**Kick-off: drive wheel modules for a robot vacuum**

A maker of robot vacuums needs a left and a right drive wheel module for a 4.3 kg robot that also mops. We will supply 500,000 pairs a year. We mould and assemble small plastic drives. Our moulds open in one straight line, without side slides. Assembly is by hand at bench presses, so nothing may need adjusting.

**What the robot gives**
- Each module swings on a 4 mm pin, parallel to the wheel's axis and 58.3 mm from it. At ride height the pin is 25 mm above the floor.
- The robot's spring presses the wheel down with 0.6 N m about the pin. Stops allow 28 mm of wheel drop below ride height. The contact points on the module are ours to propose.
- Each wheel has a reversible 12 V supply and 5 V for sensing. The sockets take a two-way plug at 2.0 mm pitch and a six-way plug at 1.25 mm.

**What each module must do**
- Carry 17 N on the wheel.
- Drive at 0.25 m/s or more against 0.1 N m on carpet. The pair may draw 6 W while running.
- Give 0.5 N m for a few seconds, which is where the wheel slips. A blocked wheel must break nothing.
- Let the robot cross 20 mm door sills.
- Report wheel travel in steps of 0.5 mm or finer.
- Signal that the robot has been lifted. The signal must come before the wheel reaches its lower stop, and never on a 20 mm sill. The robot has room for posts if a sensor needs them.

**Limits**
- At ride height each module fits in 130 mm long, 80 mm high and 55 mm wide, leads and any sensor on the robot's posts aside.
- Each weighs 190 g at most.
- It works among hair, carpet fibre and dust and on wet floors, an hour a day for three years.

The designer's answer:

**What the floor asks of each wheel**

A 70 mm tyre grows to 71 mm when stretched on and leaves 9 mm of the height free. Its axle rides 35 mm above the floor, 10 mm above the pin, and ends 18 mm below the pin at full drop. The wheel's lever about the pin therefore hardly changes: 57 mm at ride height, 55 mm at full drop. The spring gives 0.6 / 0.057 = 10.5 N at the wheel. The ride stop carries the rest of the 17 N.

At 0.25 m/s the wheel turns at 68 rpm. The hard cases are slip at 0.5 N m and a blocked wheel, where the gears see all that the motor can give.

**The motor behind the tyre**

The supply suits a flat brushed motor, 32 mm across and 23 mm long. It turns at 4,800 rpm at 3 mN m and stalls at 18 mN m.

On the inboard side of the gearbox, which already ends 30 mm from the hub's face, the motor and its shaft's tail would reach 30 + 23 + 2.8 = 55.8 mm. That is too wide before any sensor is added. So the motor lies behind the tyre, on the same side of a flat arm. At 54 mm between axes, 54 − 16 − 35.5 = 2.5 mm remains between can and tyre. It holds about 1 mm of air, a shield wall and the motor's play.

**Fifty-eight to one in a flat box**

A worm would need one stage, but at about 40% efficiency it gives 18 mN m × 58 × 0.4 = 0.42 N m, short of slip. Four spur stages at about 93% each keep 75%. They are 10:36, 14:34, 12:31 and 12:31, together 58.3:1. The wheel gets 0.13 N m running, at 82 rpm or 0.30 m/s, and 0.79 N m at stall.

Three equal stages would need about 12:47 in the last one. At module 0.8 its pinion would reach 23.6 + 5.8 = 29.4 mm from the axle, past the hub rim's inside at 26.2 mm. With 12:31 it reaches 23 mm and fits.

The box is 8.5 mm thick, with 5.5 mm inside, too little for the stack of gears. The output gear therefore sinks into a dish inside the wheel, and the second gear rises into a bulge on the cover.

**Teeth for a blocked wheel**

At stall the last mesh carries 0.79 N m / 12.4 mm = 64 N. On teeth 6.3 mm wide, with a form factor of 0.32, that is 64 / (6.3 × 0.8 × 0.32) = 40 MPa. I allow about 50 MPa for warm acetal.

The motor's pinion is brass, because it must hold a press fit on a warm shaft. After it, acetal and PA6-GF30 alternate, so no gear runs against its own plastic. A million of each gear a year calls for moulding. Ring or central gates keep weld lines out of the hubs. The three compound gears turn on hardened 2 mm pins held at both ends.

**A bearing inside the hub**

The tyre's middle lies 11 mm outside the gearbox. Two bushes within the box would leave the wheel overhung by more than their span. A boss therefore carries a 6 mm bronze bush into the hub, 3.5 mm from the tyre's middle, and a 3 mm bush sits in the cover. The large bush takes about 21 N of the wheel's load, or 21 / (6 × 6) = 0.6 MPa. While the wheel slips, the output gear also pushes with 0.5 N m / 12.4 mm = 40 N, about half of it on each bush. That puts roughly 20 / (3 × 4) = 1.7 MPa on the small one. At 82 rpm, or 0.013 m/s in its bore, that is 0.02 MPa m/s. Sintered bronze bears about 1.8, so no ball bearing is needed.

Shims on the bush faces take side thrust. The wheel has 0.5 mm of end play, and up to 0.9 mm when the output gear slides on its square.

**Wheel and axle**

The axle is case-hardened 16MnCr5, headed from wire, with ground journals. A 4.5 mm square takes the gear's torque, and an E-clip keeps the gear on. The ABS hub is moulded over the axle's knurl. The NBR tyre is compression moulded, stretched over the rim and keyed by six lugs.

**An arm from a two-part mould**

Housing, cover and lid are PC-ABS, which shrinks little and stays stiff beside a warm motor. Walls and hook are drafted along the axle's direction, so the moulds need no slides. The pivot boss is 22.5 mm long and centred on the tyre's middle, so the wheel's load does not tilt the arm on its pin.

Bushes and pins sit in bores 0.04 mm too large and are gripped by small crush ribs. This keeps hoop strain low in a plastic that can craze. Oil and grease are PAO for the same reason.

**Hair and water**

A fixed wall runs 4.4 mm deep between the hub's rim and a ring on the hub. A second ring overlaps the bearing boss by 3 mm. The cover closes over a tongue, without a gasket. The shield keeps the tread's dirt off the motor.

**Counting travel and noticing a lift**

Eight magnet poles on the wheel's axle would give 16 edges a turn, or 14 mm of travel each. On the motor's shaft the same magnet gives 16 × 58.35 = 934 edges, or 0.24 mm. A two-channel Hall latch reads it from a small board in a well on the cover. The board is drawn bare; the latch is not in the model yet.

A peg on the cover wipes along the lever of a microswitch on the robot's posts. The peg also meets the drop stop, so the switch does not carry that load. The ride stop bears on two lands of a fin.

**Leads**

A red and black 24 AWG pair feeds the motor. One wire is looped round the spring hook as strain relief. Four 28 AWG wires leave the encoder through a slot, where the lid clamps them. Two more join the switch to the same six-way plug.

**Order of assembly**

1. Press the large bush and three pins into the housing, and the small bush into the cover.
2. Insert the motor from the wheel's side, with its pinion on, and fix it with two M2 screws.
3. Pass the finished wheel through its bush, then add shim, output gear, E-clip and second shim.
4. Drop in the other gears and press on the encoder magnet.
5. Fit the cover on its two dowels with three screws.
6. Lay in the board and close the lid with two long screws.

The module is replaced whole, at its pin, spring, switch and two plugs.

**Check against the brief**

- **Size:** met at ride height, about 111 × 71 × 48 mm of 130 × 80 × 55.
- **Mass:** 167 g by estimate; to be weighed.
- **Wheel load, 17 N:** 0.6 MPa on the large bush; the moulded arm and its hook are to be tested.
- **Speed:** met, 0.30 m/s at 0.13 N m against 0.25 m/s at 0.1 N m.
- **Running power:** met, 2 × (12 V × 0.2 A + 5 V × 0.01 A) = 4.9 W of 6 W.
- **Slip torque:** the torque is met, with 0.79 N m available at stall; how long the motor bears it is to be tested. At 0.5 N m the motor draws about 0.65 A, and the robot cuts the current after 5 s, as a cut at 2 s would fall short of the few seconds asked for. Those 5 s put 0.65² × 12 Ω × 5 s = 25 J into the winding. That would warm 3 g of copper, my low guess for this motor, by about 22 K. A PTC in the motor backs this up. It trips from 0.6 A, so it is also to be tested that a warm one does not end the slip torque sooner; if it does, the motor needs one with a higher trip current.
- **Blocked wheel:** 40 MPa against 50 at a steady stall. A jam at speed adds the rotor's momentum; that peak is still to be worked out, then tested.
- **Pin and travel:** met, with a 4.1 mm bore and the full 28 mm.
- **Sills:** at ride height the lowest piece outside the tyre's outline is the pivot boss, at 21 mm. That is only 1 mm to spare. With the wheel 20 mm down it presses with 10.5 N, so grip falls. To roll up a square 20 mm edge from rest, the tyre needs a friction of tan 64° = 2.1; slip at 0.5 N m and 17 N means 0.8. So friction alone does not climb a square sill: the tread's 1.5 mm blocks must hook its edge. That is to be tested; if they slip off, the tread needs deeper blocks.
- **Travel steps:** 0.24 mm by count; that the latch's sensing directions suit its place on the board is to be tested.
- **Lift signal:** estimated at 25 mm of drop; to be tested. The posts must place the switch within 0.2 mm. The switch is wired to its normally closed contact, and the robot reads an open circuit as a lift. On the normally open contact a broken wire would read as "on the floor", and the wheels could then go on turning in someone's hands.
- **Supply and plugs:** met, with a 12 V motor, a 5 V board and plugs at 2.0 and 1.25 mm pitch.
- **Moulds and assembly:** met, no slides and nothing to adjust.
- **Volume:** to be tested; moulding and heading suit it, but cavity numbers are still to be set.
- **Hair, water and life:** to be tested over 3 × 365 = 1,095 hours, for which the motor's maker has yet to state the brushes' life. Brushes, acetal teeth running on glass-filled nylon, the open labyrinth and the shield's 0.9 mm edge are the weak spots.

design.py (build123d, millimetres) builds the pieces and their assembly, and ends with product, the parts list, where each made piece names the folder of its shop programs. Its other words: bodies: what moves as one, the first standing still; joins: how the copies of a body hold; joints: a tree, each at 0 in the pose drawn; couples: gears, screws, belts and cables; followers: pushed along until they touch; cables: drawn only; order: each copy with the way it comes from, and how far; show: about six seconds of the product at work; stands: false if it is held, hung or bolted down; mounted: what a wall, door or bench holds; part_of: the larger machine; yearly: how many are made in a year; spec: the ratings, loads, sizes and flows of such a product; drives: what moves each axis. Part 1 of 2:

FILE: design.py
"""Left and right drive wheel modules of a robot vacuum-mop.

A module's own frame: the axle is Z, with the hub's face at Z = 0 and the gearbox toward +Z;
X runs to the motor, and Y is up on the right module and down on the left one.
"""
import math
from functools import cache

from build123d import *


RIGHT, LEFT = 1, -1
DRAFT = 1  # degrees on short moulded walls
DEEP_DRAFT = 0.7  # on deep ones
LAND = 2.9  # the length without draft in a seat that grips
SEAT_PLAY = 0.04  # bushes and pins are clear of their bores, so that the bosses stay under 0.4% of strain
CRUSH = 0.06  # across the crush ribs that hold them
CRUSH_RIB_D = 0.5
WALL = 1.5

# Tyre
TYRE_D = 70  # as moulded; stretched over the rim it grows by 1
TYRE_W = 20.5
BLOCKS = 18  # in each of the two rows
BLOCK_H = 1.5
BLOCK_ANGLE = 11.6
BLOCK_FLANK = 0.5  # degrees by which a block's foot is longer at each end
BLOCK_EDGE_R = 0.3
SHOULDER = 0.5  # chamfer between tread and sidewall
ROW_SHIFT = 5.5  # degrees between the rows
POCKETS = 54  # in each sidewall
POCKET_R = 31
POCKET_SIZE = (2.6, 2.2)
POCKET_DEPTH = 4
TYRE_GRIP = 0.6  # the tyre is stretched by this on the radius

# Hub
HUB_D = 57
HUB_WALL = 2.3
HUB_HOLE_D = 2  # left by the pin that holds the axle in the mould
HUB_BOSS_D = 10.2
HUB_BOSS_TOP = 9
HUB_RIBS = 12
HUB_RIB_T = 1.4
HUB_RIB_TOP = 8.6
HUB_RINGS = [(16.4, 12.7), (44.6, 14.9)]  # diameter and top of the labyrinth's rings, round the bearing boss and inside the guard
LUGS = 6  # keys that drive the tyre
LUG_SIZE = (1, 4, 5)  # high, wide, long

# Gearbox
MOTOR_AT = (54, 0)
WHEEL_END_R = 20.5
MOTOR_END_R = 15
FLOOR_Z = 21.5  # outer face of the floor, and the housing's parting
FLOOR_TOP = FLOOR_Z + WALL
SEAM_Z = 24.7
COVER_Z = 30
CEILING_Z = COVER_Z - WALL
TONGUE_T = 0.9
TONGUE_H = 1.2
TONGUE_PLAY = 0.15
DISH_R = 25  # runs inside the hub's rim and holds the last stage
DISH_Z = 15.9
DISH_TOP = DISH_Z + WALL
DISH_RIB_H = 2.4
GUARD_Z = 10.5  # the dish's wall goes on down between the hub's rim and its outer ring, against hair and water
GUARD_T = 1.3
DOWELS_AT = [(-16.1, 0), (64.3, 0)]  # moulded on the cover
DOWEL_D = 2.5
DOWEL_L = 5  # they enter before the axle and the pins do
DOWEL_PLAY = 0.25  # in their sockets, taken up by crush ribs
DOWEL_RIBS = (4, 2)  # the second dowel is held across the arm only, and leaves room for shrinkage along it
DOWEL_BOSS_D = 5  # at its foot
DOWEL_DRAFT = 0.5

# Motor: flat 32 mm can, 2 mm shaft, two M2 holes 17 apart
MOTOR_D = 32
MOTOR_FACE_Z = 20
MOTOR_CAN_L = 20
MOTOR_CAP_D = 31
MOTOR_CAP_L = 3
MOTOR_BOSS_D = 6.4
MOTOR_BOSS_H = 1.5
MOTOR_SHAFT_D = 2
MOTOR_SHAFT_L = 10.8
MOTOR_KNURL_D = 2.02  # a straight knurl, 2.08 over its ridges, cuts into the pinion; drawn plain at its mean
MOTOR_TAIL_L = 2.8
MOTOR_SCREW_R = 8.5
MOTOR_TURN = 86  # direction of the tags and the screw holes
MOTOR_TAG_R = 14.2
MOTOR_TAG = (1.6, 3.6, 1.3)
MOTOR_BLADE = (0.4, 2, 3)  # the tag's root in the cap
MOTOR_VENT = (0.8, 13.8, 14)  # diameter, radius and angle from the tags of the holes in the cap
MOTOR_STAKE_ANGLE = 50  # from the tags to where the can's rim is staked over the cap
MOTOR_SEAT_TOP = MOTOR_FACE_Z + WALL
MOTOR_PILOT_D = MOTOR_BOSS_D + 0.12  # the pinion, 6.3 over its teeth, passes through it

# Cradle, band and shield
CRADLE_R = 17.9
CRADLE_BORE_R = MOTOR_D / 2 + 0.4  # at its mouth
BAND_Z = (2.2, 12.4)
SKIRT_Z = -4.3
SKIRT_X = (48.2, 42)  # where the skirt ends above and below the motor
WINDOW_ANGLE = 31  # where the window beside the band begins
DECK_Z = -1.1
SHIELD_X = TYRE_D / 2 + 1  # the deck's face toward the tyre
SHIELD_R = TYRE_D / 2 + 1.5  # 1 clear of the stretched tyre
SHIELD_T = 1.6
SHIELD_DRAFT = 0.5  # of its face toward the tyre, which has the motor's bore close behind it
SHIELD_LIP_ANGLE = 17  # so far it reaches out to the skirt's edge
SHIELD_ANGLE = 28  # how far the shield follows the tyre below the arm: its tip rides 24 above the floor, over a 20 mm sill
HOOK_Z = (5.6, 7.5, 9.6, 11.5)  # foot, and tops of rib, neck and head
HOOK_HEAD = [(72, 9.8), (73.7, 8.2), (78.8, 13.1), (77.3, 14.9)]
HOOK_NECK = [(69.6, 7), (70.6, 4), (74.6, 9.2), (73, 10.4)]
HOOK_RIB = [(70, 6), (70.9, 2.5), (76.2, 6.8), (79.8, 12.6), (78.9, 13.7), (76.5, 13.6)]
HOOK_ACCESS = [(17, 5), (31, 3), (31, 40), (20, 40), (17, 29)]  # radius and angle about the motor; here the cradle has a pad that is drafted toward +Z
PIVOT_AT = (54, -22)
PIVOT_BOSS_D = 8
PIVOT_BORE_D = 4.1  # reamed, for the host's 4 mm pin
PIVOT_Z = -1
DECK_POCKET = [(37.7, 9), (44, 14.8), (37.7, 15.3)]
# The arm's swing counts from the loose module, which rests on its tyre and pivot boss. In the host it works between two stops, 28 mm apart at the wheel.
RIDE = -22  # under the host's weight: the axle is 10 above the pivot, and the pivot boss 21 above the floor
SILL_DROP = RIDE - 20  # with the host's front on a 20 mm sill: the wheel-drop switch is still untouched
FULL_DROP = RIDE - 28  # with the host lifted: the axle is 18 below the pivot
CLIP_ANGLE = -48  # wire clip beside the pivot boss
CLIP_Z = 6

# Cover
BULGE_R = 11.6
BULGE_Z = 34
BULGE_CEILING = BULGE_Z - 1.6
WELL_R = 10
WELL_Z = 37
WELL_BORE_R = 8.8
WELL_THROAT_R = 7.5
WELL_RIB_ANGLE = 70
SLOT_ANGLE = -55  # where the encoder's wires leave
WIRE_SLOT_W = 5
WIRE_SQUEEZE = 0.25  # by the lid, on their insulation
EAR_ANGLES = (125, -105)
EAR_R = 13.4
EAR_D = 6.4
EAR_Z = 33
LID_T = 1.2
LID_PLAY = 0.15
PEG_AT = (13.2, 11.3)
PEG_D = 6.4
PEG_CORE_D = 5.7
PEG_RIB_W = 3.4
PEG_RIB_Z = 40.6
PEG_Z = 42.5
PEG_NOSE_TAPER = 14
FIN = [(21.7, 17.4), (21.7, 20.2), (9.1, 24.8), (3.2, 31.9), (-6.8, 34.7), (-7.5, 32), (-2, 19.5), (8, 18.8)]
FIN_T = 3.5
FIN_LAND = (0.3, 1.8, 1.2)  # on the two faces that meet the host's stops: high, wide, and short of each end
FIN_POCKETS = [[(-5.9, 32.9), (-3.5, 27.2), (4.8, 27.7), (2.4, 30.7)], [(-2.9, 25.9), (-1.1, 21.8), (3, 21.6), (3, 26.3)], [(4.3, 21.4), (13, 20.8), (8.2, 23.5), (5.7, 26.4), (4.3, 26.3)]]

# Screws: thread-forming 2.2, with two diameters of full thread in the housing
PILOT_D = 1.85  # at the mouth; 1.7 at the last full thread
PILOT_Z = 17.6  # its floor
SCREW_CLEAR_D = 2.4
SCREW_HEAD_ROOM_D = 4.6
SCREW_BOSS_D = 4.6
SCREW_BUMP_R = 3.7
END_BOSS_TOP = 26.8
HIGH_BOSS_TOP = 28.2  # under the middle screw and the lid's two
END_SEAT_Z = 28.2
MID_SEAT_Z = 31.2
LID_SEAT_Z = 34.2
END_SCREW_R = 18.7
END_SCREW_ANGLE = 120
MID_SCREW_AT = (30, -12.6)

# Gear train, 58.3 to 1, in a PAO grease that is safe on PC-ABS: module, pinion's teeth, wheel's teeth
STAGES = [(0.5, 10, 36), (0.5, 14, 34), (0.7, 12, 31), (0.8, 12, 31)]
PRESSURE_ANGLE = 20
SHIFT = 0.3  # plus on pinions, minus on wheels
BACKLASH = 0.06  # taken off the teeth of each moulded gear
PINION_BACKLASH = 0.04  # and of the motor's cut pinion
ROOT_RADIUS = 0.25  # modules
SECOND_AT = (31, 2)  # under the bulge
PINION_Z = (22.6, 25.8)  # the motor's pinion
FIRST_Z = (22.9, 24.6, 32)  # wheel below, pinion above
SECOND_Z = (25.1, 29, 32)  # pinion below, wheel above
THIRD_Z = (17.7, 25.1, 28.5)  # pinion below, wheel above
OUTPUT_Z = (17.8, 24.1, 25.5)  # rim, which clears the third gear's wheel at the end of its own and the axle's play, and the top of its hub, which leaves room under the E-clip for the ring gate's stub
OUTPUT_HUB_D = 10
END_PLAY = 0.15  # at each end of a gear
GEAR_RECESS = 0.4  # in the floor under the first gear and the ceiling over the third
PIN_D = 2  # ISO 8734
PIN_L = (14, 12, 16)
PIN_Z = (MOTOR_FACE_Z, 22.4, 14.6)  # the first is pressed flush, and stands on the motor's face
PIN_RIBS = 3  # they hold a pin for assembly; then it is captive under the cover
PIN_SOCKET_D = 2.08  # in the cover, which carries each pin's far end
PIN_END_ROOM = 0.4
PIN_BOSS_D = 4.6
THRUST_BOSS_D = 5.6  # in the cover, round each pin's socket
GATE_RELIEF = (4.2, 0.4, 30)  # in that boss, clear of the stub of the gear's ring gate: diameter, depth and slope of its wall
GEAR_BORE_D = 2.12
GEAR_HUB_D = 7.2
COLLAR_D = 8.6  # under the first gear's long pinion
COLLAR_H = 2

# Axle and its bearings
AXLE_Z = (2.1, 31.1)
AXLE_HUB_D = 6.2  # knurled
AXLE_GEAR_D = 5.9  # just over the square's corners
AXLE_SQUARE = (4.5, 0.6)  # across its flats, and the radius of its corners
SQUARE_GRIP = 0.01  # a push fit: the flats carry the torque, and the E-clip holds the gear on
JOURNAL_PLAY = 0.05
AXLE_BUSH = (6, 10, 6)  # bore, outside, length
COVER_BUSH = (3, 6, 4)
AXLE_BUSH_RIBS = 6
COVER_BUSH_RIBS = 4
AXLE_BUSH_Z = 10.7
AXLE_BUSH_TOP = AXLE_BUSH_Z + AXLE_BUSH[2]
COVER_BUSH_Z = 27.3
BEARING_BOSS_D = 14
BEARING_BOSS_Z = AXLE_BUSH_Z - 1
# Side thrust is taken inside the gearbox, each way by a shim on the face of a bush, which stands on the floor of its seat.
SHIM = (6, 12, 0.5)  # DIN 988
COVER_SHIM = (3, 6, 0.5)
SHIM_PLAY = 0.1  # on each face
OUTPUT_HUB_Z = AXLE_BUSH_TOP + SHIM[2] + 2 * SHIM_PLAY  # the output gear's hub reaches down to the shim, and stands on the square's shoulder
E_CLIP = (2.3, 6, 0.6)  # DIN 6799: groove, outside, thickness
E_CLIP_Z = 25.9

# Encoder
MAGNET = (4.4, 10, 2.5)  # bore, outside, length
MAGNET_Z = 28.2
MAGNET_HUB = (1.97, 6)  # bore and outside of its acetal hub, which takes the press and stops on the pinion
BOARD_D = 17.2
BOARD_T = 1
BOARD_Z = 33.3  # the ledge that it lies on
BOARD_TAB = (9.8, WIRE_SLOT_W - 0.4)  # keys the board in the wire slot: reach, width
WIRE_PAD_X = 5.2
WIRE_PAD_PITCH = 1.8
WIRE_HOLE_D = 0.7

# Leads, plugs and the wheel-drop switch
POWER_WIRE_D = 1.3  # 24 AWG
SIGNAL_WIRE_D = 0.8  # 28 AWG
SIGNAL_PLUG = (8.2, 5.5, 3.2)  # wide, long, high
SIGNAL_PITCH = 1.25
MOTOR_PLUG = (4.5, 6, 3.6)
MOTOR_PITCH = 2
SWITCH = (12.8, 6.5, 5.8)
SWITCH_FOOT = 1.5  # below the mounting holes
SWITCH_SPLIT = 1.6  # joint of base and case, above the holes
SWITCH_HOLE_PITCH = 6.5
SWITCH_PIN_PITCH = 5.08
SWITCH_PIN = (0.5, 3.5, 0.9)
LEVER_HINGE = (-5.4, 5.3)
LEVER = (13, 0.3, 3.2)
LEVER_LIFT = 12.5
SLEEVE = (1.7, 5)
# The host holds each switch on end, just inside the path of the cover's peg, which wipes down the lever from hinge to tip at the end of the drop.
SWITCH_PEG = (6.3, 9.3)  # the peg's axis at full drop, from midway between the switch's holes
SWITCH_TILT = 7  # from upright, so that the peg clears the lever's hinge
SWITCH_Z = PEG_RIB_Z  # the lever's middle: it rides on the peg's ribs, beyond the gussets

HUB_GAP = 29  # between the hubs' faces, at the axles
LEAN = 4.5
DROOP = 9.8
STAGGER = {RIGHT: 0, LEFT: -3}  # along y
WHEEL_TURN = {RIGHT: 10, LEFT: -2.5}


def polar(r, angle, about=(0, 0)):
    return about[0] + r * math.cos(math.radians(angle)), about[1] + r * math.sin(math.radians(angle))


def bearing(a, b):
    return math.degrees(math.atan2(b[1] - a[1], b[0] - a[0]))


def between(a, ra, b, rb):
    """The point ra from a and rb from b, to the right of the line from a to b."""
    d = math.dist(a, b)
    return polar(ra, bearing(a, b) - math.degrees(math.acos((ra**2 + d**2 - rb**2) / (2 * ra * d))), a)


CENTRES = [m * (small + large) / 2 for m, small, large in STAGES]
RATIO = math.prod(large / small for _, small, large in STAGES)
FIRST_AT = between(SECOND_AT, CENTRES[1], MOTOR_AT, CENTRES[0])
THIRD_AT = between((0, 0), CENTRES[3], SECOND_AT, CENTRES[2])
PIN_AT = [FIRST_AT, SECOND_AT, THIRD_AT]
GEAR_Z = [FIRST_Z, SECOND_Z, THIRD_Z]
EARS_AT = [polar(EAR_R, angle, MOTOR_AT) for angle in EAR_ANGLES]
END_SCREWS_AT = [polar(END_SCREW_R, way * END_SCREW_ANGLE) for way in (1, -1)]
COVER_SCREWS = [*((at, END_SEAT_Z) for at in END_SCREWS_AT), (MID_SCREW_AT, MID_SEAT_Z)]  # place and seat
SCREW_BOSSES = [*((at, DISH_TOP, END_BOSS_TOP) for at in END_SCREWS_AT), (MID_SCREW_AT, FLOOR_TOP, HIGH_BOSS_TOP), *((at, MOTOR_SEAT_TOP, HIGH_BOSS_TOP) for at in EARS_AT)]  # place, foot and top
MOTOR_SCREWS_AT = [polar(way * MOTOR_SCREW_R, MOTOR_TURN, MOTOR_AT) for way in (1, -1)]
FLANK_ANGLE = math.degrees(math.acos((WHEEL_END_R - MOTOR_END_R) / MOTOR_AT[0]))  # where the flanks leave the round ends
UP = (Align.CENTER, Align.CENTER, Align.MIN)


def level(z):
    return Plane.XY.offset(z)


def tip_r(stage):
    """Radius over the teeth of a stage's wheel."""
    module, _, count = STAGES[stage]
    return module * (count / 2 + 1 - SHIFT)


def flank_y(x):
    """Height of the gearbox's upper flank."""
    return (WHEEL_END_R - x * math.cos(math.radians(FLANK_ANGLE))) / math.sin(math.radians(FLANK_ANGLE))


def disc(at, d):
    with BuildSketch() as sketch:
        with Locations(at):
            Circle(d / 2)
    return sketch.sketch


def outline(points, r=0):
    """A polygon, with its corners rounded."""
    turns = sum(a[0] * b[1] - b[0] * a[1] for a, b in zip(points, [*points[1:], points[0]]))
    with BuildSketch() as sketch:
        Polygon(*(points if turns > 0 else points[::-1]), align=None)
        if r:
            fillet(sketch.vertices(), r)
    return sketch.sketch


def bar(a, b, width):
    """A strip from a to b."""
    side = bearing(a, b) + 90
    return outline([polar(way * width / 2, side, end) for way, end in ((1, a), (-1, a), (-1, b), (1, b))])


def arm_outline(inset=0.0):
    """The gearbox in plan: two round ends and their tangents."""
    big, small = WHEEL_END_R - inset, MOTOR_END_R - inset
    with BuildSketch() as sketch:
        with BuildLine():
            ThreePointArc(polar(big, FLANK_ANGLE), (-big, 0), polar(big, -FLANK_ANGLE))
            Line(polar(big, -FLANK_ANGLE), polar(small, -FLANK_ANGLE, MOTOR_AT))
            ThreePointArc(polar(small, -FLANK_ANGLE, MOTOR_AT), polar(small, 0, MOTOR_AT), polar(small, FLANK_ANGLE, MOTOR_AT))
            Line(polar(small, FLANK_ANGLE, MOTOR_AT), polar(big, FLANK_ANGLE))
        make_face()
    return sketch.sketch


def drawn(sketch, start, end, taper=DRAFT, mode=Mode.ADD):
    """Extrudes a sketch from the height start to end; it narrows on the way by its taper."""
    way = (0, 0, 1 if end > start else -1)
    solid = extrude(sketch.face().moved(Pos(Z=start)), amount=abs(end - start), dir=way, mode=Mode.PRIVATE).solid()
    if taper:
        solid = solid.draft(solid.faces().filter_by(Plane.XY, reverse=True), Plane((0, 0, start), z_dir=way), taper)
    return add(solid, mode=mode)


def cored(sketch, start, end, taper=DRAFT):
    return drawn(sketch, start, end, taper, Mode.SUBTRACT)


def lead_in(at, d, z, way, size=0.3):
    """A chamfer at the mouth of a bore that opens toward way (1: +Z)."""
    cored(disc(at, d + 2 * size), z, z - way * (size + 0.1), 45)


def crush_ribs(at, d, count, start, end, taper=0.0):
    """Round ribs along a bore, which centre and grip what has the diameter d."""
    for k in range(count):
        drawn(disc(polar((d - CRUSH + CRUSH_RIB_D) / 2, (k + 0.5) * 360 / count, at), CRUSH_RIB_D), start, end, taper)


def seat(at, d, floor, mouth, ribs, chamfer=0.3):
    """A moulded bore with crush ribs for a bush or pin of diameter d: straight for its land, then drafted up to a chamfered mouth."""
    way, rest, bore = math.copysign(1, mouth - floor), max(abs(mouth - floor) - LAND, 0), d + SEAT_PLAY
    cored(disc(at, bore), floor, mouth - way * rest, 0)
    if rest > chamfer:
        cored(disc(at, bore), mouth - way * rest, mouth, -DRAFT)
    lead_in(at, bore + 2 * rest * math.tan(math.radians(DRAFT)), mouth, way, chamfer)
    crush_ribs(at, d, ribs, mouth - way * (chamfer + 0.2), floor)


def rim_at(part, z):
    """The outer edges of the flat faces at that height."""
    return [e for f in part.faces().filter_by(Plane.XY) if abs(f.center().Z - z) < 1e-4 for e in f.outer_wire().edges()]


# ---------------------------------------------------------------- housing


def window_outline():
    """What the mould's upper half takes out of the cradle, down to the band: it passes outside the gearbox."""
    r, low = MOTOR_END_R, WINDOW_ANGLE
    with BuildSketch() as sketch:
        with BuildLine():
            ThreePointArc(polar(r, low, MOTOR_AT), polar(r, (low + FLANK_ANGLE) / 2, MOTOR_AT), polar(r, FLANK_ANGLE, MOTOR_AT))
            Polyline(polar(r, FLANK_ANGLE, MOTOR_AT), (SHIELD_X - 4, flank_y(SHIELD_X - 4)), (SHIELD_X - 4, 26), (MOTOR_AT[0] + 24, 26), polar(26, low, MOTOR_AT), polar(r, low, MOTOR_AT))
        make_face()
    return sketch.sketch


def hook_access():
    """The room above the spring hook that the mould's upper half reaches down through."""
    with BuildPart(mode=Mode.PRIVATE) as room:
        drawn(outline([polar(r, angle, MOTOR_AT) for r, angle in HOOK_ACCESS]), FLOOR_Z, HOOK_Z[0])
    return room.part


def cradle():
    """Motor cradle with band, skirt, deck, tread shield, wire clip and pivot boss, drafted toward -Z; window, hook and the pad above it toward +Z."""
    deck_y = lambda x: flank_y(x) + 0.45
    access = hook_access()
    with BuildPart() as part:
        drawn(disc(MOTOR_AT, 2 * CRADLE_R + 0.2), FLOOR_Z, HOOK_Z[0], -DEEP_DRAFT)
        add(access, mode=Mode.INTERSECT)
        drawn(disc(MOTOR_AT, 2 * CRADLE_R), FLOOR_Z, SKIRT_Z, DEEP_DRAFT)
        # the ring is cut back to the band's edge, except for the skirt that faces the tyre
        for way, x in zip((1, -1), SKIRT_X):
            with BuildSketch(Plane.XZ):
                Polygon((x - 6, SKIRT_Z - 1), (80, SKIRT_Z - 1), (80, BAND_Z[0]), (x + 0.4, BAND_Z[0]), (x, SKIRT_Z), (x - 6, SKIRT_Z), align=None)
                fillet(vertices().filter_by(lambda v: abs(v.X - x) < 0.01), 2.8)
                fillet(vertices().filter_by(lambda v: abs(v.X - x - 0.4) < 0.01), 1.5)
            extrude(amount=-way * 25, mode=Mode.SUBTRACT)
        back = SHIELD_R + SHIELD_T
        with BuildSketch(mode=Mode.PRIVATE) as shield:
            with BuildLine():
                ThreePointArc(polar(back, -SHIELD_ANGLE), polar(back, -20), polar(back, -11))
                Polyline(polar(back, -11), (42, -7.2), (48, 0), (48, deck_y(48)), (SHIELD_X, deck_y(SHIELD_X)), (SHIELD_X, 0), polar(SHIELD_R - 2, -SHIELD_ANGLE), polar(back, -SHIELD_ANGLE))
            make_face()
        drawn(shield.sketch, FLOOR_Z, DECK_Z, DEEP_DRAFT)
        drawn(outline([(SHIELD_X, -2), polar(SHIELD_R - 1, -SHIELD_LIP_ANGLE), polar(back - 0.35, -SHIELD_LIP_ANGLE), polar(back - 0.35, -10.5), (39, -6.7), (39, -2)]), DECK_Z, SKIRT_Z, DEEP_DRAFT)
        cored(disc((0, 0), 2 * SHIELD_R + 0.4), SKIRT_Z, FLOOR_Z, SHIELD_DRAFT)  # room for the tyre
        cored(outline(DECK_POCKET, 0.9), DECK_Z, FLOOR_Z - 0.2)
        drawn(disc(PIVOT_AT, PIVOT_BOSS_D), FLOOR_Z, PIVOT_Z)
        drawn(bar(polar(CRADLE_R - 1, -90, MOTOR_AT), PIVOT_AT, 5), FLOOR_Z, BAND_Z[0], DEEP_DRAFT)
        clip = [polar(r, CLIP_ANGLE + a, MOTOR_AT) for r, a in ((17, 2.5), (22.8, 2), (22.8, -17), (21.3, -17), (21.3, -2), (17, -2.5))]
        drawn(outline(clip), FLOOR_Z, CLIP_Z, DEEP_DRAFT)
        cored(disc(MOTOR_AT, 2 * CRADLE_BORE_R), SKIRT_Z, MOTOR_FACE_Z, DEEP_DRAFT)
        cored(window_outline(), FLOOR_Z, BAND_Z[1])
        # spring hook
        drawn(outline(HOOK_RIB, 0.4), HOOK_Z[0], HOOK_Z[1])
        drawn(outline(HOOK_NECK), HOOK_Z[0], HOOK_Z[2])
        drawn(outline(HOOK_HEAD, 0.8), HOOK_Z[0], HOOK_Z[3])
        fillet(rim_at(part.part, HOOK_Z[3]), 0.6)
        cored(disc(PIVOT_AT, PIVOT_BORE_D), FLOOR_Z, PIVOT_Z, 0)
        lead_in(PIVOT_AT, PIVOT_BORE_D, FLOOR_Z, 1)
        lead_in(PIVOT_AT, PIVOT_BORE_D, PIVOT_Z, -1)
    return part.part


def dish_gutter():
    """The part of the dish that lies outside the gearbox's walls."""
    with BuildPart() as part:
        drawn(disc((0, 0), 2 * (DISH_R - 1.4)), FLOOR_Z, DISH_TOP)
        cored(arm_outline(-(FLOOR_Z - DISH_TOP) * math.tan(math.radians(DRAFT))), DISH_TOP, SEAM_Z)
        for at in END_SCREWS_AT:
            cored(disc(at, 2 * SCREW_BUMP_R + 0.1), DISH_TOP, SEAM_Z)
    return part.part


@cache
def make_right_housing():
    inner = WALL + TONGUE_PLAY + TONGUE_T
    ring, gutter = cradle(), dish_gutter()
    with BuildPart() as housing:
        drawn(arm_outline(), FLOOR_Z, SEAM_Z)
        drawn(disc((0, 0), 2 * DISH_R), FLOOR_Z, GUARD_Z, DEEP_DRAFT)
        cored(disc((0, 0), 2 * (DISH_R - GUARD_T)), GUARD_Z, DISH_Z, DEEP_DRAFT)
        for at in END_SCREWS_AT:
            drawn(disc(at, 2 * SCREW_BUMP_R + 0.1), DISH_TOP, SEAM_Z)
        drawn(disc(EARS_AT[1], 2 * SCREW_BUMP_R + 0.1), FLOOR_Z, SEAM_Z)
        add(gutter, mode=Mode.SUBTRACT)
        add(ring)
        drawn(arm_outline(WALL + TONGUE_PLAY), SEAM_Z, SEAM_Z + TONGUE_H)
        # the room for the gears: main floor, the dish of the last stage, the motor's seat
        cored(arm_outline(inner), SEAM_Z + TONGUE_H, FLOOR_TOP)
        with BuildSketch(mode=Mode.PRIVATE) as sump:
            add(arm_outline(inner + 0.2))
            Circle(DISH_R - 1.3, mode=Mode.INTERSECT)
        cored(sump.sketch, FLOOR_TOP, DISH_TOP)
        cored(disc(MOTOR_AT, 2 * (MOTOR_END_R - inner - 0.3)), FLOOR_TOP, MOTOR_SEAT_TOP)
        cored(disc(FIRST_AT, 2 * tip_r(0) + 1), FLOOR_TOP, FLOOR_TOP - GEAR_RECESS)
        cored(disc(MOTOR_AT, MOTOR_PILOT_D), MOTOR_FACE_Z, MOTOR_SEAT_TOP, 0)
        lead_in(MOTOR_AT, MOTOR_PILOT_D, MOTOR_FACE_Z, -1)
        for at in MOTOR_SCREWS_AT:
            cored(disc(at, SCREW_CLEAR_D), MOTOR_SEAT_TOP, MOTOR_FACE_Z, 0)
        # boss of the axle's bush, which reaches into the hub
        drawn(disc((0, 0), BEARING_BOSS_D), DISH_Z, BEARING_BOSS_Z)
        drawn(disc((0, 0), SHIM[1] + 3.6), DISH_Z, DISH_Z - 1)
        for angle in range(30, 390, 60):
            drawn(bar(polar(BEARING_BOSS_D / 2 - 1, angle), polar(15, angle), 1.1), DISH_Z, DISH_Z - DISH_RIB_H)
        cored(disc((0, 0), SHIM[1] + 0.8), DISH_TOP, AXLE_BUSH_TOP - SHIM_PLAY)
        seat((0, 0), AXLE_BUSH[1], AXLE_BUSH_Z, AXLE_BUSH_TOP - SHIM_PLAY, AXLE_BUSH_RIBS)
        cored(disc((0, 0), AXLE_BUSH[0] + 0.6), AXLE_BUSH_Z, BEARING_BOSS_Z, 0)
        # seats of the gear pins, whose tops carry the gears
        for at, gear_z, pin_z, floor in zip(PIN_AT, GEAR_Z, PIN_Z, (MOTOR_SEAT_TOP, FLOOR_TOP - GEAR_RECESS, DISH_TOP)):
            drawn(disc(at, PIN_BOSS_D), floor, gear_z[0] - END_PLAY)
            if pin_z < DISH_Z:
                drawn(disc(at, PIN_BOSS_D), DISH_Z, pin_z - 1)
            seat(at, PIN_D, pin_z, gear_z[0] - END_PLAY, PIN_RIBS, 0.2)
        # sockets of the cover's dowels
        for at, angle, foot, ribs in zip(DOWELS_AT, (180, 0), (DISH_TOP, MOTOR_SEAT_TOP), DOWEL_RIBS):
            with BuildSketch(mode=Mode.PRIVATE) as boss:  # its square back joins the wall
                add(disc(at, DOWEL_BOSS_D))
                add(bar(at, polar(DOWEL_BOSS_D / 2 + 0.05, angle, at), DOWEL_BOSS_D))
            drawn(boss.sketch, foot, HIGH_BOSS_TOP, DEEP_DRAFT)
            cored(disc(at, DOWEL_D + DOWEL_PLAY), HIGH_BOSS_TOP, foot + 0.5, DOWEL_DRAFT)
            lead_in(at, DOWEL_D + DOWEL_PLAY, HIGH_BOSS_TOP, 1, 0.2)
            crush_ribs(at, DOWEL_D, ribs, HIGH_BOSS_TOP - 0.5, foot + 0.5, -DOWEL_DRAFT)
        # screw bosses
        for x, y in (MID_SCREW_AT, EARS_AT[0]):
            drawn(bar((x, y), (x, math.copysign(flank_y(x) - inner + 0.4, y)), 3), FLOOR_TOP, SEAM_Z + TONGUE_H - 0.3)
        for at, foot, top in SCREW_BOSSES:
            drawn(disc(at, SCREW_BOSS_D + 0.4), foot, SEAM_Z - 0.2)
            drawn(disc(at, SCREW_BOSS_D), SEAM_Z - 0.2, top)
            cored(disc(at, PILOT_D), top, PILOT_Z, DEEP_DRAFT)
            lead_in(at, PILOT_D, top, 1)
    return housing.part


def make_left_housing():
    with BuildPart() as housing:
        add(mirror(make_right_housing(), Plane.XZ, mode=Mode.PRIVATE))
    return housing.part


# ---------------------------------------------------------------- cover and encoder lid


@cache
def make_right_cover():
    slope = (SEAM_Z - FLOOR_Z) * math.tan(math.radians(DRAFT))
    with BuildPart() as cover:
        with BuildSketch(mode=Mode.PRIVATE) as plan:
            add(arm_outline(slope))
            with Locations(*END_SCREWS_AT, EARS_AT[1]):
                Circle(SCREW_BUMP_R)
        drawn(plan.sketch, SEAM_Z, COVER_Z)
        fillet(rim_at(cover.part, COVER_Z), 0.6)
        # stop fin
        with BuildPart():
            fin = drawn(outline(FIN, 0.8), SEAM_Z, SEAM_Z + FIN_T)
            fillet(rim_at(fin, SEAM_Z + FIN_T), 0.5)
        high, wide, short = FIN_LAND
        for a, b in (FIN[1:3], FIN[3:5]):
            drawn(bar(polar(short, bearing(a, b), a), polar(-short, bearing(a, b), b), 2 * high), SEAM_Z, SEAM_Z + wide)
        for pocket in FIN_POCKETS:
            cored(outline(pocket, 0.5), SEAM_Z + FIN_T, SEAM_Z + WALL)
        # bulges over the second gear and the first gear's pinion
        drawn(disc(SECOND_AT, 2 * BULGE_R), CEILING_Z, BULGE_Z)
        fillet(rim_at(cover.part, BULGE_Z), 0.6)
        drawn(disc(FIRST_AT, 12), CEILING_Z, BULGE_Z)
        # encoder well, its rib, and the bosses of the lid's screws
        drawn(disc(MOTOR_AT, 2 * WELL_R + 0.3), CEILING_Z, WELL_Z)
        drawn(disc(polar(WELL_R - 0.5, WELL_RIB_ANGLE, MOTOR_AT), 2.4), CEILING_Z, WELL_Z)
        for angle, at in zip(EAR_ANGLES, EARS_AT):
            drawn(disc(at, 5.2), CEILING_Z, EAR_Z)
            drawn(bar(polar(WELL_R - 1, angle, MOTOR_AT), at, 2.4), CEILING_Z, EAR_Z)
        # ribbed peg with its gussets
        drawn(disc(PEG_AT, PEG_CORE_D), PEG_RIB_Z, CEILING_Z, -DRAFT)
        drawn(disc(PEG_AT, PEG_CORE_D), PEG_RIB_Z, PEG_Z, PEG_NOSE_TAPER)
        fillet(rim_at(cover.part, PEG_Z), 0.6)
        with BuildSketch(mode=Mode.PRIVATE) as ribs:
            with Locations(PEG_AT):
                Rectangle(PEG_RIB_W, 2 * PEG_D)
                Rectangle(2 * PEG_D, PEG_RIB_W)
                Circle(PEG_D / 2 + 0.2, mode=Mode.INTERSECT)
        drawn(ribs.sketch, CEILING_Z, PEG_RIB_Z)
        drawn(disc(PEG_AT, PEG_D + 0.6), CEILING_Z, BULGE_Z - 0.5)
        for angle in (190, 270):
            feet = [bar(PEG_AT, polar(reach, angle, PEG_AT), t).face().moved(Pos(Z=z)) for reach, t, z in ((8, 1.5, COVER_Z), (2.3, 1.2, PEG_Z - 1))]
            loft(feet, ruled=True)
        # the inside
        cored(arm_outline(WALL), SEAM_Z, CEILING_Z)
        cored(disc(SECOND_AT, 2 * (BULGE_R - 1.35)), CEILING_Z, BULGE_CEILING)
        cored(disc(FIRST_AT, 9.4), CEILING_Z, BULGE_CEILING)
        cored(disc(THIRD_AT, 2 * tip_r(2) + 1), CEILING_Z, CEILING_Z + GEAR_RECESS)
        cored(disc(PEG_AT, 3), CEILING_Z, PEG_Z - WALL)
        cored(disc(MOTOR_AT, 2 * WELL_THROAT_R + 0.2), CEILING_Z, BOARD_Z)
        cored(disc(MOTOR_AT, 2 * WELL_BORE_R + 0.1), WELL_Z, BOARD_Z)
        cored(bar(MOTOR_AT, polar(WELL_R + 1, SLOT_ANGLE, MOTOR_AT), WIRE_SLOT_W + 0.1), WELL_Z, BOARD_Z)
        for at in EARS_AT:
            cored(bar(MOTOR_AT, at, WIRE_SLOT_W + 0.1), WELL_Z, WELL_Z - LID_T - 2 * LID_PLAY)
        # seat of the axle's small bush
        seat_top = COVER_BUSH_Z + COVER_BUSH[2]
        drawn(disc((0, 0), COVER_BUSH[1] + 3.2), CEILING_Z, seat_top + WALL)
        fillet(rim_at(cover.part, seat_top + WALL), 0.8)
        drawn(disc((0, 0), COVER_BUSH[1] + 3), CEILING_Z, COVER_BUSH_Z)
        seat((0, 0), COVER_BUSH[1], seat_top, COVER_BUSH_Z, COVER_BUSH_RIBS)
        cored(disc((0, 0), COVER_BUSH[0] + 0.8), seat_top, seat_top + 0.4)
        # sockets of the gear pins; each gear runs on the ring outside the relief
        relief_d, relief_depth, relief_slope = GATE_RELIEF
        for at, gear_z, pin_z, pin_l, ceiling in zip(PIN_AT, GEAR_Z, PIN_Z, PIN_L, (BULGE_CEILING, BULGE_CEILING, CEILING_Z + GEAR_RECESS)):
            face, tip = gear_z[2] + END_PLAY, pin_z + pin_l + PIN_END_ROOM
            drawn(disc(at, PIN_BOSS_D - 0.4), ceiling, tip + 1)
            drawn(disc(at, THRUST_BOSS_D), ceiling, face)
            cored(disc(at, relief_d), face, face + relief_depth, relief_slope)
            cored(disc(at, PIN_SOCKET_D), face, tip, 0)
            lead_in(at, PIN_SOCKET_D, face + relief_depth, -1, 0.2)
        # dowels
        for at in DOWELS_AT:
            drawn(disc(at, DOWEL_D), CEILING_Z, CEILING_Z - DOWEL_L, DOWEL_DRAFT)
        chamfer(rim_at(cover.part, CEILING_Z - DOWEL_L), 0.4)
        # screw seats, which bear on the housing's bosses
        drawn(disc(MID_SCREW_AT, SCREW_HEAD_ROOM_D + 0.4), COVER_Z, MID_SEAT_Z)
        for at, _, top in SCREW_BOSSES:
            drawn(disc(at, 2 * SCREW_BUMP_R - 0.4 if at in END_SCREWS_AT else SCREW_BOSS_D + 0.8), CEILING_Z, top)
            cored(disc(at, SCREW_BOSS_D + 2 * TONGUE_PLAY), SEAM_Z, top)
            cored(disc(at, SCREW_CLEAR_D + 0.2), top, EAR_Z)
        for at in END_SCREWS_AT:
            cored(disc(at, SCREW_HEAD_ROOM_D), COVER_Z, END_SEAT_Z)
    return cover.part


def make_left_cover():
    with BuildPart() as cover:
        add(mirror(make_right_cover(), Plane.XZ, mode=Mode.PRIVATE))
    return cover.part


@cache
def make_right_lid():
    r, board_top = WELL_BORE_R - 0.05, BOARD_Z + BOARD_T
    along_slot = lambda reach: polar(reach, SLOT_ANGLE, MOTOR_AT)
    with BuildPart() as lid:
        drawn(disc(MOTOR_AT, 2 * r), WELL_Z, board_top + LID_PLAY)  # its rim keeps the board on the ledge
        cored(disc(MOTOR_AT, 2 * (r - LID_T)), board_top, WELL_Z - LID_T)
        cored(bar(MOTOR_AT, along_slot(WELL_R), WIRE_SLOT_W), board_top, WELL_Z - LID_T)
        for end in (*EARS_AT, along_slot(WELL_R - 0.3)):
            drawn(bar(MOTOR_AT, end, WIRE_SLOT_W - 0.2), WELL_Z, WELL_Z - LID_T)
        # this bar presses the wires onto the board's tab, and so the board onto its ledge
        drawn(bar(along_slot(WELL_R - 1.6), along_slot(WELL_R - 0.4), WIRE_SLOT_W - 0.4), WELL_Z - LID_T, board_top + SIGNAL_WIRE_D - WIRE_SQUEEZE)
        for at in EARS_AT:
            drawn(disc(at, EAR_D), WELL_Z, EAR_Z)
            cored(disc(at, SCREW_HEAD_ROOM_D - 0.1), WELL_Z, LID_SEAT_Z)
            cored(disc(at, SCREW_CLEAR_D), WELL_Z, EAR_Z, 0)
    return lid.part


def make_left_lid():
    with BuildPart() as lid:
        add(mirror(make_right_lid(), Plane.XZ, mode=Mode.PRIVATE))
    return lid.part


@cache
def make_encoder_board():
    """The bare board; its parts, on top, face the magnet, and its tab points to +x."""
    with BuildPart() as board:
        with BuildSketch():
            Circle(BOARD_D / 2)
            Rectangle(*BOARD_TAB, align=(Align.MIN, Align.CENTER))
            fillet(vertices().filter_by(lambda v: v.X > 0 and abs(v.Y) > 1), 0.6)
        extrude(amount=BOARD_T)
    return board.part


# ---------------------------------------------------------------- wheel


def tread_row(turn):
    r, foot = TYRE_D / 2, TYRE_D / 2 - BLOCK_H
    pitch, half = 360 / BLOCKS, BLOCK_ANGLE / 2
    with BuildSketch() as row:
        with BuildLine():
            for k in range(BLOCKS):
                a = turn + k * pitch
                Line(polar(foot, a - half - BLOCK_FLANK), polar(r, a - half))
                ThreePointArc(polar(r, a - half), polar(r, a), polar(r, a + half))
                Line(polar(r, a + half), polar(foot, a + half + BLOCK_FLANK))
                ThreePointArc(polar(foot, a + half + BLOCK_FLANK), polar(foot, a + pitch / 2), polar(foot, a + pitch - half - BLOCK_FLANK))
        make_face()
        fillet(row.vertices().filter_by(lambda v: math.hypot(v.X, v.Y) > r - 0.01), BLOCK_EDGE_R)
    return row.sketch


def lug_outline():
    return bar((HUB_D / 2 - 1, 0), (HUB_D / 2 + LUG_SIZE[0], 0), LUG_SIZE[1])


@cache
def make_tyre():
    rows = [tread_row(0), tread_row(-ROW_SHIFT)]
    lug = lug_outline()
    with BuildPart() as tyre:
        for k, row in enumerate(rows):
            drawn(row, k * TYRE_W / 2, (k + 1) * TYRE_W / 2, 0)
        with BuildSketch(Plane.XZ):  # shoulders
            with Locations((TYRE_D / 2, 0), (TYRE_D / 2, TYRE_W)):
                RegularPolygon(SHOULDER, 4)
        revolve(axis=Axis.Z, mode=Mode.SUBTRACT)
        cored(disc((0, 0), HUB_D - 2 * TYRE_GRIP), 0, TYRE_W, 0)
        with BuildSketch(level((TYRE_W - LUG_SIZE[2]) / 2)):  # these recesses grip the hub's lugs
            with PolarLocations(0, LUGS):
                add(lug)
        extrude(amount=LUG_SIZE[2], mode=Mode.SUBTRACT)
        with BuildSketch(level(0), level(TYRE_W - POCKET_DEPTH)):
            with PolarLocations(POCKET_R, POCKETS):
                RectangleRounded(*POCKET_SIZE, 0.5)
        extrude(amount=POCKET_DEPTH, mode=Mode.SUBTRACT)
    return tyre.part


@cache
def make_hub():
    r, lean = HUB_D / 2, TYRE_W / 2 * math.tan(math.radians(DEEP_DRAFT))
    bore = [(r, z) for r, z in axle_profile() if 0 < r and z <= HUB_BOSS_TOP]  # the hub is moulded over the axle's knurl
    with BuildPart(mode=Mode.PRIVATE) as lug:
        for way in (1, -1):
            drawn(lug_outline(), TYRE_W / 2, (TYRE_W + way * LUG_SIZE[2]) / 2)
    with BuildPart(mode=Mode.PRIVATE) as rib:
        drawn(bar((HUB_BOSS_D / 2 - 1, 0), (r - 1, 0), HUB_RIB_T), HUB_WALL, HUB_RIB_TOP)
    with BuildPart() as hub:
        with BuildSketch(Plane.XZ):
            Polygon((HUB_HOLE_D / 2, 0), (r - lean - 0.5, 0), (r - lean, 0.5), (r, TYRE_W / 2), (r - lean, TYRE_W - 0.4), (r - lean - 0.4, TYRE_W),
                    (r - HUB_WALL + 0.2, TYRE_W), (r - HUB_WALL, HUB_WALL), (HUB_BOSS_D / 2 + 0.1, HUB_WALL), (HUB_BOSS_D / 2, HUB_BOSS_TOP),
                    (bore[-1][0], HUB_BOSS_TOP), *bore[::-1], (HUB_HOLE_D / 2, AXLE_Z[0]), align=None)
            fillet(vertices().filter_by(lambda v: abs(v.Y - HUB_WALL) < 0.01), 0.8)
        revolve(axis=Axis.Z)
        with BuildSketch(Plane.XZ):
            for diameter, top in HUB_RINGS:
                with Locations((diameter / 2, HUB_WALL)):
                    Trapezoid(HUB_RIB_T, top - HUB_WALL, 90 - DEEP_DRAFT, align=(Align.CENTER, Align.MIN))
        revolve(axis=Axis.Z)
        with PolarLocations(0, LUGS):
            add(lug.part)
        with PolarLocations(0, HUB_RIBS, start_angle=180 / HUB_RIBS):
            add(rib.part)
    return hub.part


AXLE_JOURNALS = [AXLE_BUSH[0] - JOURNAL_PLAY, COVER_BUSH[0] - JOURNAL_PLAY]
GROOVE_Z = (E_CLIP_Z, E_CLIP_Z + E_CLIP[2] + 0.05)


def axle_profile(stock=0.0, groove=True):
    """Half section (r, z), with stock on the two journals."""
    hub, gear, (big, small) = AXLE_HUB_D / 2, AXLE_GEAR_D / 2, (d / 2 + stock for d in AXLE_JOURNALS)
    start, end = AXLE_Z
    neck = [(E_CLIP[0] / 2, GROOVE_Z[0]), (E_CLIP[0] / 2, GROOVE_Z[1]), (small, GROOVE_Z[1])] if groove else [(small, GROOVE_Z[0])]
    return [(0, start), (hub - 0.3, start), (hub, start + 0.5), (hub, HUB_BOSS_TOP - 0.3), (big, HUB_BOSS_TOP - 0.1), (big, OUTPUT_HUB_Z - 0.1),
            (gear, OUTPUT_HUB_Z), (gear, GROOVE_Z[0] - 0.7), (AXLE_SQUARE[0] / 2 - 0.1, GROOVE_Z[0]), *neck, (small, end - 0.4), (small - 0.3, end), (0, end)]


def drive_square(offset=0.0):
    """The axle's square, with its outline moved out by offset."""
    side, corner = AXLE_SQUARE
    with BuildSketch(mode=Mode.PRIVATE) as square:
        RectangleRounded(side + 2 * offset, side + 2 * offset, corner + offset)
    return square.sketch


@cache
def make_axle():
    with BuildPart() as axle:
        with BuildSketch(Plane.XZ):
            Polygon(*axle_profile(), align=None)
        revolve(axis=Axis.Z)
        with BuildSketch(level(OUTPUT_HUB_Z)):  # the square that the output gear drives
            Circle(AXLE_GEAR_D)
            add(drive_square(), mode=Mode.SUBTRACT)
        extrude(amount=GROOVE_Z[0] - OUTPUT_HUB_Z, mode=Mode.SUBTRACT)
    return axle.part

# ---------------------------------------------------------------- gears


def teeth(module, count, shift, backlash=BACKLASH):
    """An involute spur gear's outline, with a tooth on +x."""
    pitch_r, angle = module * count / 2, math.radians(PRESSURE_ANGLE)
    base, tip, root = pitch_r * math.cos(angle), pitch_r + module * (1 + shift), pitch_r - module * (1.25 - shift)
    involute = lambda a: math.tan(a) - a
    thick = module * (math.pi / 2 + 2 * shift * math.tan(angle)) - backlash
    half = lambda r: math.degrees(thick / (2 * pitch_r) + involute(angle) - involute(math.acos(min(base / r, 1))))
    low = max(base, root)
    mid = low + 0.4 * (tip - low)
    with BuildSketch() as gear:
        with BuildLine():
            for k in range(count):
                a = k * 360 / count
                for way in (1, -1):
                    ThreePointArc(*(polar(r, a + way * half(r)) for r in (low, mid, tip)))
                    if low > root:
                        Line(polar(root, a + way * half(low)), polar(low, a + way * half(low)))
                Line(polar(tip, a - half(tip)), polar(tip, a + half(tip)))
                Line(polar(root, a + half(low)), polar(root, a + 360 / count - half(low)))
        make_face()
        fillet(gear.vertices().filter_by(lambda v: math.hypot(v.X, v.Y) < root + 0.001), ROOT_RADIUS * module)
    return gear.sketch


def pinion_teeth(stage):
    return teeth(STAGES[stage][0], STAGES[stage][1], SHIFT, BACKLASH if stage else PINION_BACKLASH)


def wheel_teeth(stage):
    return teeth(STAGES[stage][0], STAGES[stage][2], -SHIFT)


def compound_gear(stage, wheel_w, height, mouth, recess=0.0, collar=0.0):
    """The wheel of one stage on z = 0, and above it the pinion of the next. The pin enters at the end toward mouth; the other has the ring gate."""
    wheel, pinion = wheel_teeth(stage), pinion_teeth(stage + 1)
    module, _, count = STAGES[stage]
    with BuildPart() as gear:
        drawn(wheel, 0, wheel_w, 0)
        drawn(pinion, wheel_w, height, 0)
        if collar:
            drawn(disc((0, 0), COLLAR_D), wheel_w, wheel_w + collar)
        if recess:
            cored(disc((0, 0), module * (count - 8.5)), 0, recess, 5)
            drawn(disc((0, 0), GEAR_HUB_D), recess, 0, 5)
        cored(disc((0, 0), GEAR_BORE_D), 0, height, 0)
        lead_in((0, 0), GEAR_BORE_D, height if mouth > 0 else 0, mouth)
    return gear.part


@cache
def make_motor_pinion():
    sketch, width = pinion_teeth(0), PINION_Z[1] - PINION_Z[0]
    with BuildPart() as pinion:
        drawn(sketch, 0, width, 0)
        cored(disc((0, 0), MOTOR_SHAFT_D), 0, width, 0)
        lead_in((0, 0), MOTOR_SHAFT_D, width, 1, 0.2)
    return pinion.part


@cache
def make_first_gear():
    return compound_gear(0, FIRST_Z[1] - FIRST_Z[0], FIRST_Z[2] - FIRST_Z[0], -1, collar=COLLAR_H)


@cache
def make_second_gear():
    return compound_gear(1, SECOND_Z[2] - SECOND_Z[1], SECOND_Z[2] - SECOND_Z[0], 1, 1.2)


@cache
def make_third_gear():
    return compound_gear(2, THIRD_Z[2] - THIRD_Z[1], THIRD_Z[2] - THIRD_Z[0], 1, 1.2)


@cache
def make_output_gear():
    sketch, rim, height, web = wheel_teeth(3), OUTPUT_Z[1] - OUTPUT_Z[0], OUTPUT_Z[2] - OUTPUT_Z[0], 2
    foot = OUTPUT_HUB_Z - OUTPUT_Z[0]
    with BuildPart() as gear:
        drawn(sketch, 0, rim, 0)
        for face, floor, top in ((0, (rim - web) / 2, foot), (rim, (rim + web) / 2, height)):
            cored(disc((0, 0), 18.2), face, floor, 5)
            drawn(disc((0, 0), OUTPUT_HUB_D), floor, top)
        cored(drive_square(-SQUARE_GRIP / 2), foot, height, 0)
        cored(drive_square(0.3), foot, foot + 0.4, 45)  # lead-in
    return gear.part


# ---------------------------------------------------------------- bought parts


def ring(bore, outside, length, edge=0.0):
    with BuildPart() as part:
        Cylinder(outside / 2, length, align=UP)
        Cylinder(bore / 2, length, align=UP, mode=Mode.SUBTRACT)
        if edge:
            chamfer(part.edges().filter_by(GeomType.CIRCLE), edge)
    return part.part


def make_axle_bush():
    return ring(*AXLE_BUSH, 0.2)


def make_cover_bush():
    return ring(*COVER_BUSH, 0.2)


def make_shim():
    return ring(*SHIM)


def make_cover_shim():
    return ring(*COVER_SHIM)


def make_encoder_magnet():
    return ring(*MAGNET, 0.2)


def make_magnet_hub():
    """Moulded into the ring by the magnet's maker; it stands on z = 0."""
    bore, outside = MAGNET_HUB
    shoulder = MAGNET_Z - PINION_Z[1]
    with BuildPart() as hub:
        drawn(disc((0, 0), outside), 0, shoulder, 0)
        drawn(disc((0, 0), MAGNET[0]), shoulder, shoulder + MAGNET[2], 0)
        cored(disc((0, 0), bore), 0, shoulder + MAGNET[2], 0)
        lead_in((0, 0), bore, 0, -1)
    return hub.part


def make_e_clip():
    groove, outside, thick = E_CLIP
    with BuildPart() as clip:
        with BuildSketch():
            Circle(outside / 2)
            Circle(groove / 2, mode=Mode.SUBTRACT)
            Polygon((0, -0.97), (1, -0.97), (3, -1.8), (3, 1.8), (1, 0.97), (0, 0.97), align=None, mode=Mode.SUBTRACT)
        extrude(amount=thick)
    return clip.part


def gear_pin(length):
    with BuildPart() as pin:
        Cylinder(PIN_D / 2, length, align=UP)
        chamfer(pin.edges().filter_by(GeomType.CIRCLE), 0.15)
    return pin.part


def make_long_gear_pin():
    return gear_pin(PIN_L[2])


def make_medium_gear_pin():
    return gear_pin(PIN_L[0])


def make_short_gear_pin():
    return gear_pin(PIN_L[1])


def pan_screw(d, length, head_d, head_h, point):
    with BuildPart() as screw:
        Cylinder(head_d / 2, head_h, align=UP)
        fillet(screw.edges().sort_by(Axis.Z)[-1], 0.75)
        drawn(disc((0, 0), d), 0, point - length, 0)
        drawn(disc((0, 0), d), point - length, -length, 27 if point > 1 else 45)
        for size in ((2.3, 0.55), (0.55, 2.3)):  # cross recess
            with Locations((0, 0, head_h - 1)):
                Box(*size, 1, align=UP, mode=Mode.SUBTRACT)
    return screw.part


def make_cover_screw():
    return pan_screw(2.2, 9.5, 4.2, 1.8, 1.76)


def make_lid_screw():
    return pan_screw(2.2, 13, 4.2, 1.8, 1.76)


def make_motor_screw():
    return pan_screw(2, 4, 4, 1.6, 0.24)


def make_motor_can():
    """Drawn steel can with its ring magnet; the front face is z = 0."""
    with BuildPart() as can:
        drawn(disc((0, 0), MOTOR_D), 0, -MOTOR_CAN_L, 0)
        fillet(rim_at(can.part, 0), 1.2)
        drawn(disc((0, 0), MOTOR_BOSS_D), 0, MOTOR_BOSS_H, 0)
        cored(disc((0, 0), MOTOR_CAP_D), -MOTOR_CAN_L, 3 - MOTOR_CAN_L, 0)
        cored(disc((0, 0), 23), 3 - MOTOR_CAN_L, -3.6, 0)
        cored(disc((0, 0), MOTOR_SHAFT_D + 0.06), MOTOR_BOSS_H, -4, 0)
        for way in (1, -1):
            cored(disc((way * MOTOR_SCREW_R, 0), 2), 0, -3.2, 0)
            with Locations((way * MOTOR_D / 2, 0, -MOTOR_CAN_L)):  # notches that key the cap
                Box(2, 2.6, 4, mode=Mode.SUBTRACT)
        for angle in (MOTOR_STAKE_ANGLE, -MOTOR_STAKE_ANGLE):  # marks of the staking punch
            with Locations((0, 0, -MOTOR_CAN_L)):
                with PolarLocations(MOTOR_D / 2, 2, start_angle=angle):
                    Box(2, 1.6, 1.2, mode=Mode.SUBTRACT)
    return can.part


def make_motor_cap():
    back = -MOTOR_CAN_L - MOTOR_CAP_L
    with BuildPart() as cap:
        drawn(disc((0, 0), MOTOR_CAP_D), 3 - MOTOR_CAN_L, back, 0)
        fillet(rim_at(cap.part, back), 0.5)
        drawn(disc((0, 0), 11), back, back - 1.2, 40)  # rear bearing
        cored(disc((0, 0), 26), 3 - MOTOR_CAN_L, back + 1.5, 0)
        cored(disc((0, 0), MOTOR_SHAFT_D + 0.06), back + 2, back - 2, 0)
        for way in (1, -1):
            with Locations((way * MOTOR_CAP_D / 2, 0, 1 - MOTOR_CAN_L)):
                Box(0.9, 2.5, 1.9)
            with Locations((way * MOTOR_TAG_R, 0, back)):
                Box(*MOTOR_BLADE, align=UP, mode=Mode.SUBTRACT)
        vent_d, vent_r, vent_angle = MOTOR_VENT
        for angle in (vent_angle, -vent_angle, 180 + vent_angle, 180 - vent_angle):
            cored(disc(polar(vent_r, angle), vent_d), back, back + 1.5, 0)
    return cap.part


def make_motor_tag():
    """A solder tag with its blob, standing on the cap at z = 0."""
    with BuildPart() as tag:
        Box(*MOTOR_TAG, align=(Align.CENTER, Align.CENTER, Align.MAX))
        fillet(tag.edges().filter_by(lambda e: e.center().Z < -0.1), 0.6)
        Box(*MOTOR_BLADE, align=UP)
    return tag.part


def make_motor_rotor():
    """Shaft with its knurl, three-pole armature and commutator."""
    with BuildPart() as rotor:
        drawn(disc((0, 0), MOTOR_SHAFT_D), -MOTOR_CAN_L - MOTOR_CAP_L - MOTOR_TAIL_L, MOTOR_SHAFT_L, 0)
        chamfer(rotor.edges().filter_by(GeomType.CIRCLE), 0.2)
        drawn(disc((0, 0), MOTOR_KNURL_D), PINION_Z[0] - MOTOR_FACE_Z, PINION_Z[1] - MOTOR_FACE_Z, 0)
        with BuildSketch(level(-15)):
            Circle(11.1)
            with PolarLocations(8.5, 3):
                Rectangle(7, 2, mode=Mode.SUBTRACT)
        extrude(amount=9.5)
        drawn(disc((0, 0), 15), -16.8, -3.9, 0)
        drawn(disc((0, 0), 5), -21.3, -16.8, 0)
    return rotor.part


def make_signal_plug():
    """Six ways at 1.25 pitch, with a latch; the wires enter at y = 0."""
    wide, long, high = SIGNAL_PLUG
    with BuildPart() as plug:
        with Locations((0, long / 2, 0)):
            Box(wide, long, high)
        chamfer(plug.edges().group_by(Axis.Y)[-1], 0.3)
        with Locations(*[(way * (wide / 2 - 0.2), 1.6, 0.6) for way in (1, -1)]):  # grip wings
            Box(1.4, 3.2, high + 1.2)
        with Locations((0, 2.2, high / 2 + 1.1)):  # latch
            Box(3.4, 4.4, 0.7)
        with Locations((0, 4.5, high / 2 + 0.7)):
            Box(3.4, 1, 1.5)
        for k in range(6):
            x = (k - 2.5) * SIGNAL_PITCH
            with Locations((x, 0, 0)):
                Box(0.95, 4, 1.6, mode=Mode.SUBTRACT)
            with Locations((x, long - 1, -high / 2), (x, long - 0.4, high / 2)):
                Box(0.6, 2.6, 1.2, mode=Mode.SUBTRACT)
    return plug.part


def make_motor_plug():
    """Two ways at 2.0 pitch, keyed by a rib; the wires enter at y = 0."""
    wide, long, high = MOTOR_PLUG
    with BuildPart() as plug:
        with Locations((0, long / 2, 0)):
            Box(wide, long, high)
        chamfer(plug.edges().group_by(Axis.Y)[-1], 0.3)
        with Locations((0, 0.5, 0)):
            Box(wide + 1.2, 1, high + 0.4)
        with Locations((0, long / 2, high / 2)):
            Box(0.8, long - 1, 1)
        for way in (1, -1):
            with Locations((way * MOTOR_PITCH / 2, 0, 0)):
                Box(1.5, 4, 2, mode=Mode.SUBTRACT)
            with Locations((way * MOTOR_PITCH / 2, long, 0), (way * MOTOR_PITCH / 2, 3.6, -high / 2)):
                Box(0.9, 2.4, 0.9, mode=Mode.SUBTRACT)
    return plug.part


def make_switch_base():
    """The switch lies on z = 0, with its origin between the mounting holes and its terminals toward -y."""
    with BuildPart() as base:
        with BuildSketch():
            with Locations((0, (SWITCH_SPLIT - SWITCH_FOOT) / 2)):
                Rectangle(SWITCH[0], SWITCH_SPLIT + SWITCH_FOOT)
            with GridLocations(SWITCH_HOLE_PITCH, 0, 2, 1):
                Circle(1, mode=Mode.SUBTRACT)
        extrude(amount=SWITCH[2])
    return base.part


def make_switch_case():
    top = SWITCH[1] - SWITCH_FOOT
    with BuildPart() as case:
        with Locations((0, (top + SWITCH_SPLIT) / 2, 0)):
            Box(SWITCH[0], top - SWITCH_SPLIT, SWITCH[2], align=UP)
        chamfer(case.edges().filter_by(Axis.Z).group_by(Axis.Y)[-1], 0.4)
        with Locations((-1.5, top - 1.4, SWITCH[2] / 2)):  # the plunger's guide
            Box(2.5, 2.8, 1.7, mode=Mode.SUBTRACT)
        with Locations((*LEVER_HINGE, SWITCH[2] / 2)):
            Cylinder(0.65, LEVER[2] + 0.2, mode=Mode.SUBTRACT)
    return case.part


def make_switch_lever():
    with BuildPart() as lever:
        with Locations(Location((*LEVER_HINGE, SWITCH[2] / 2), (0, 0, LEVER_LIFT))):
            Cylinder(0.6, LEVER[2])
            with Locations((LEVER[0] / 2, 0, 0)):
                Box(*LEVER)
        with Locations(Location((-1.5, 5.05, SWITCH[2] / 2), (90, 0, 0))):  # plunger
            Cylinder(0.8, 2.1)
    return lever.part


def make_switch_terminal():
    with BuildPart() as terminal:
        Box(*SWITCH_PIN, align=(Align.CENTER, Align.MAX, Align.CENTER))
    return terminal.part


def make_sleeve():
    """Shrunk over a terminal and the end of its wire."""
    with BuildPart() as sleeve:
        with BuildSketch(Plane.XZ):
            Circle(SLEEVE[0] / 2)
            Rectangle(SWITCH_PIN[0], SWITCH_PIN[2], mode=Mode.SUBTRACT)
        extrude(amount=SLEEVE[1])
        with BuildSketch(Plane.XZ.offset(SWITCH_PIN[1])):
            Circle(SIGNAL_WIRE_D / 2 + 0.05)
        extrude(amount=SLEEVE[1], mode=Mode.SUBTRACT)
    return sleeve.part


# ---------------------------------------------------------------- where the pieces stand

HANDS = (RIGHT, LEFT)
SIDE = {RIGHT: "right", LEFT: "left"}
AXLE_HEIGHT = TYRE_D / 2 * math.cos(math.radians(LEAN)) + TYRE_W * math.sin(math.radians(LEAN))
MODULE = {hand: Pos(hand * HUB_GAP / 2, STAGGER[hand], AXLE_HEIGHT) * Rot(Y=hand * LEAN) * Rot(X=-DROOP) * Plane((0, 0, 0), x_dir=(0, 1, 0), z_dir=(hand, 0, 0)).location for hand in HANDS}
FLIP = Rot(X=180)


def place(hand, at=(0, 0), z=0.0, turn=0.0):
    """A place in a module, given as on the right one."""
    return MODULE[hand] * Pos(at[0], hand * at[1], z) * Rot(Z=hand * turn)


def spot(hand, at, z):
    return place(hand, at, z).position


def outward(hand):
    """Along the axle, from the hub to the cover."""
    return Plane(MODULE[hand]).z_dir


def mesh_turn(stage, wheel_at, wheel_turn, pinion_at):
    """How a pinion is turned so that its wheel's teeth stand in its gaps."""
    _, small, large = STAGES[stage]
    line = bearing(wheel_at, pinion_at)
    return (line + 180 + 180 / small + (line - wheel_turn) * large / small) % 360


THIRD_TURN = mesh_turn(3, (0, 0), 0, THIRD_AT)
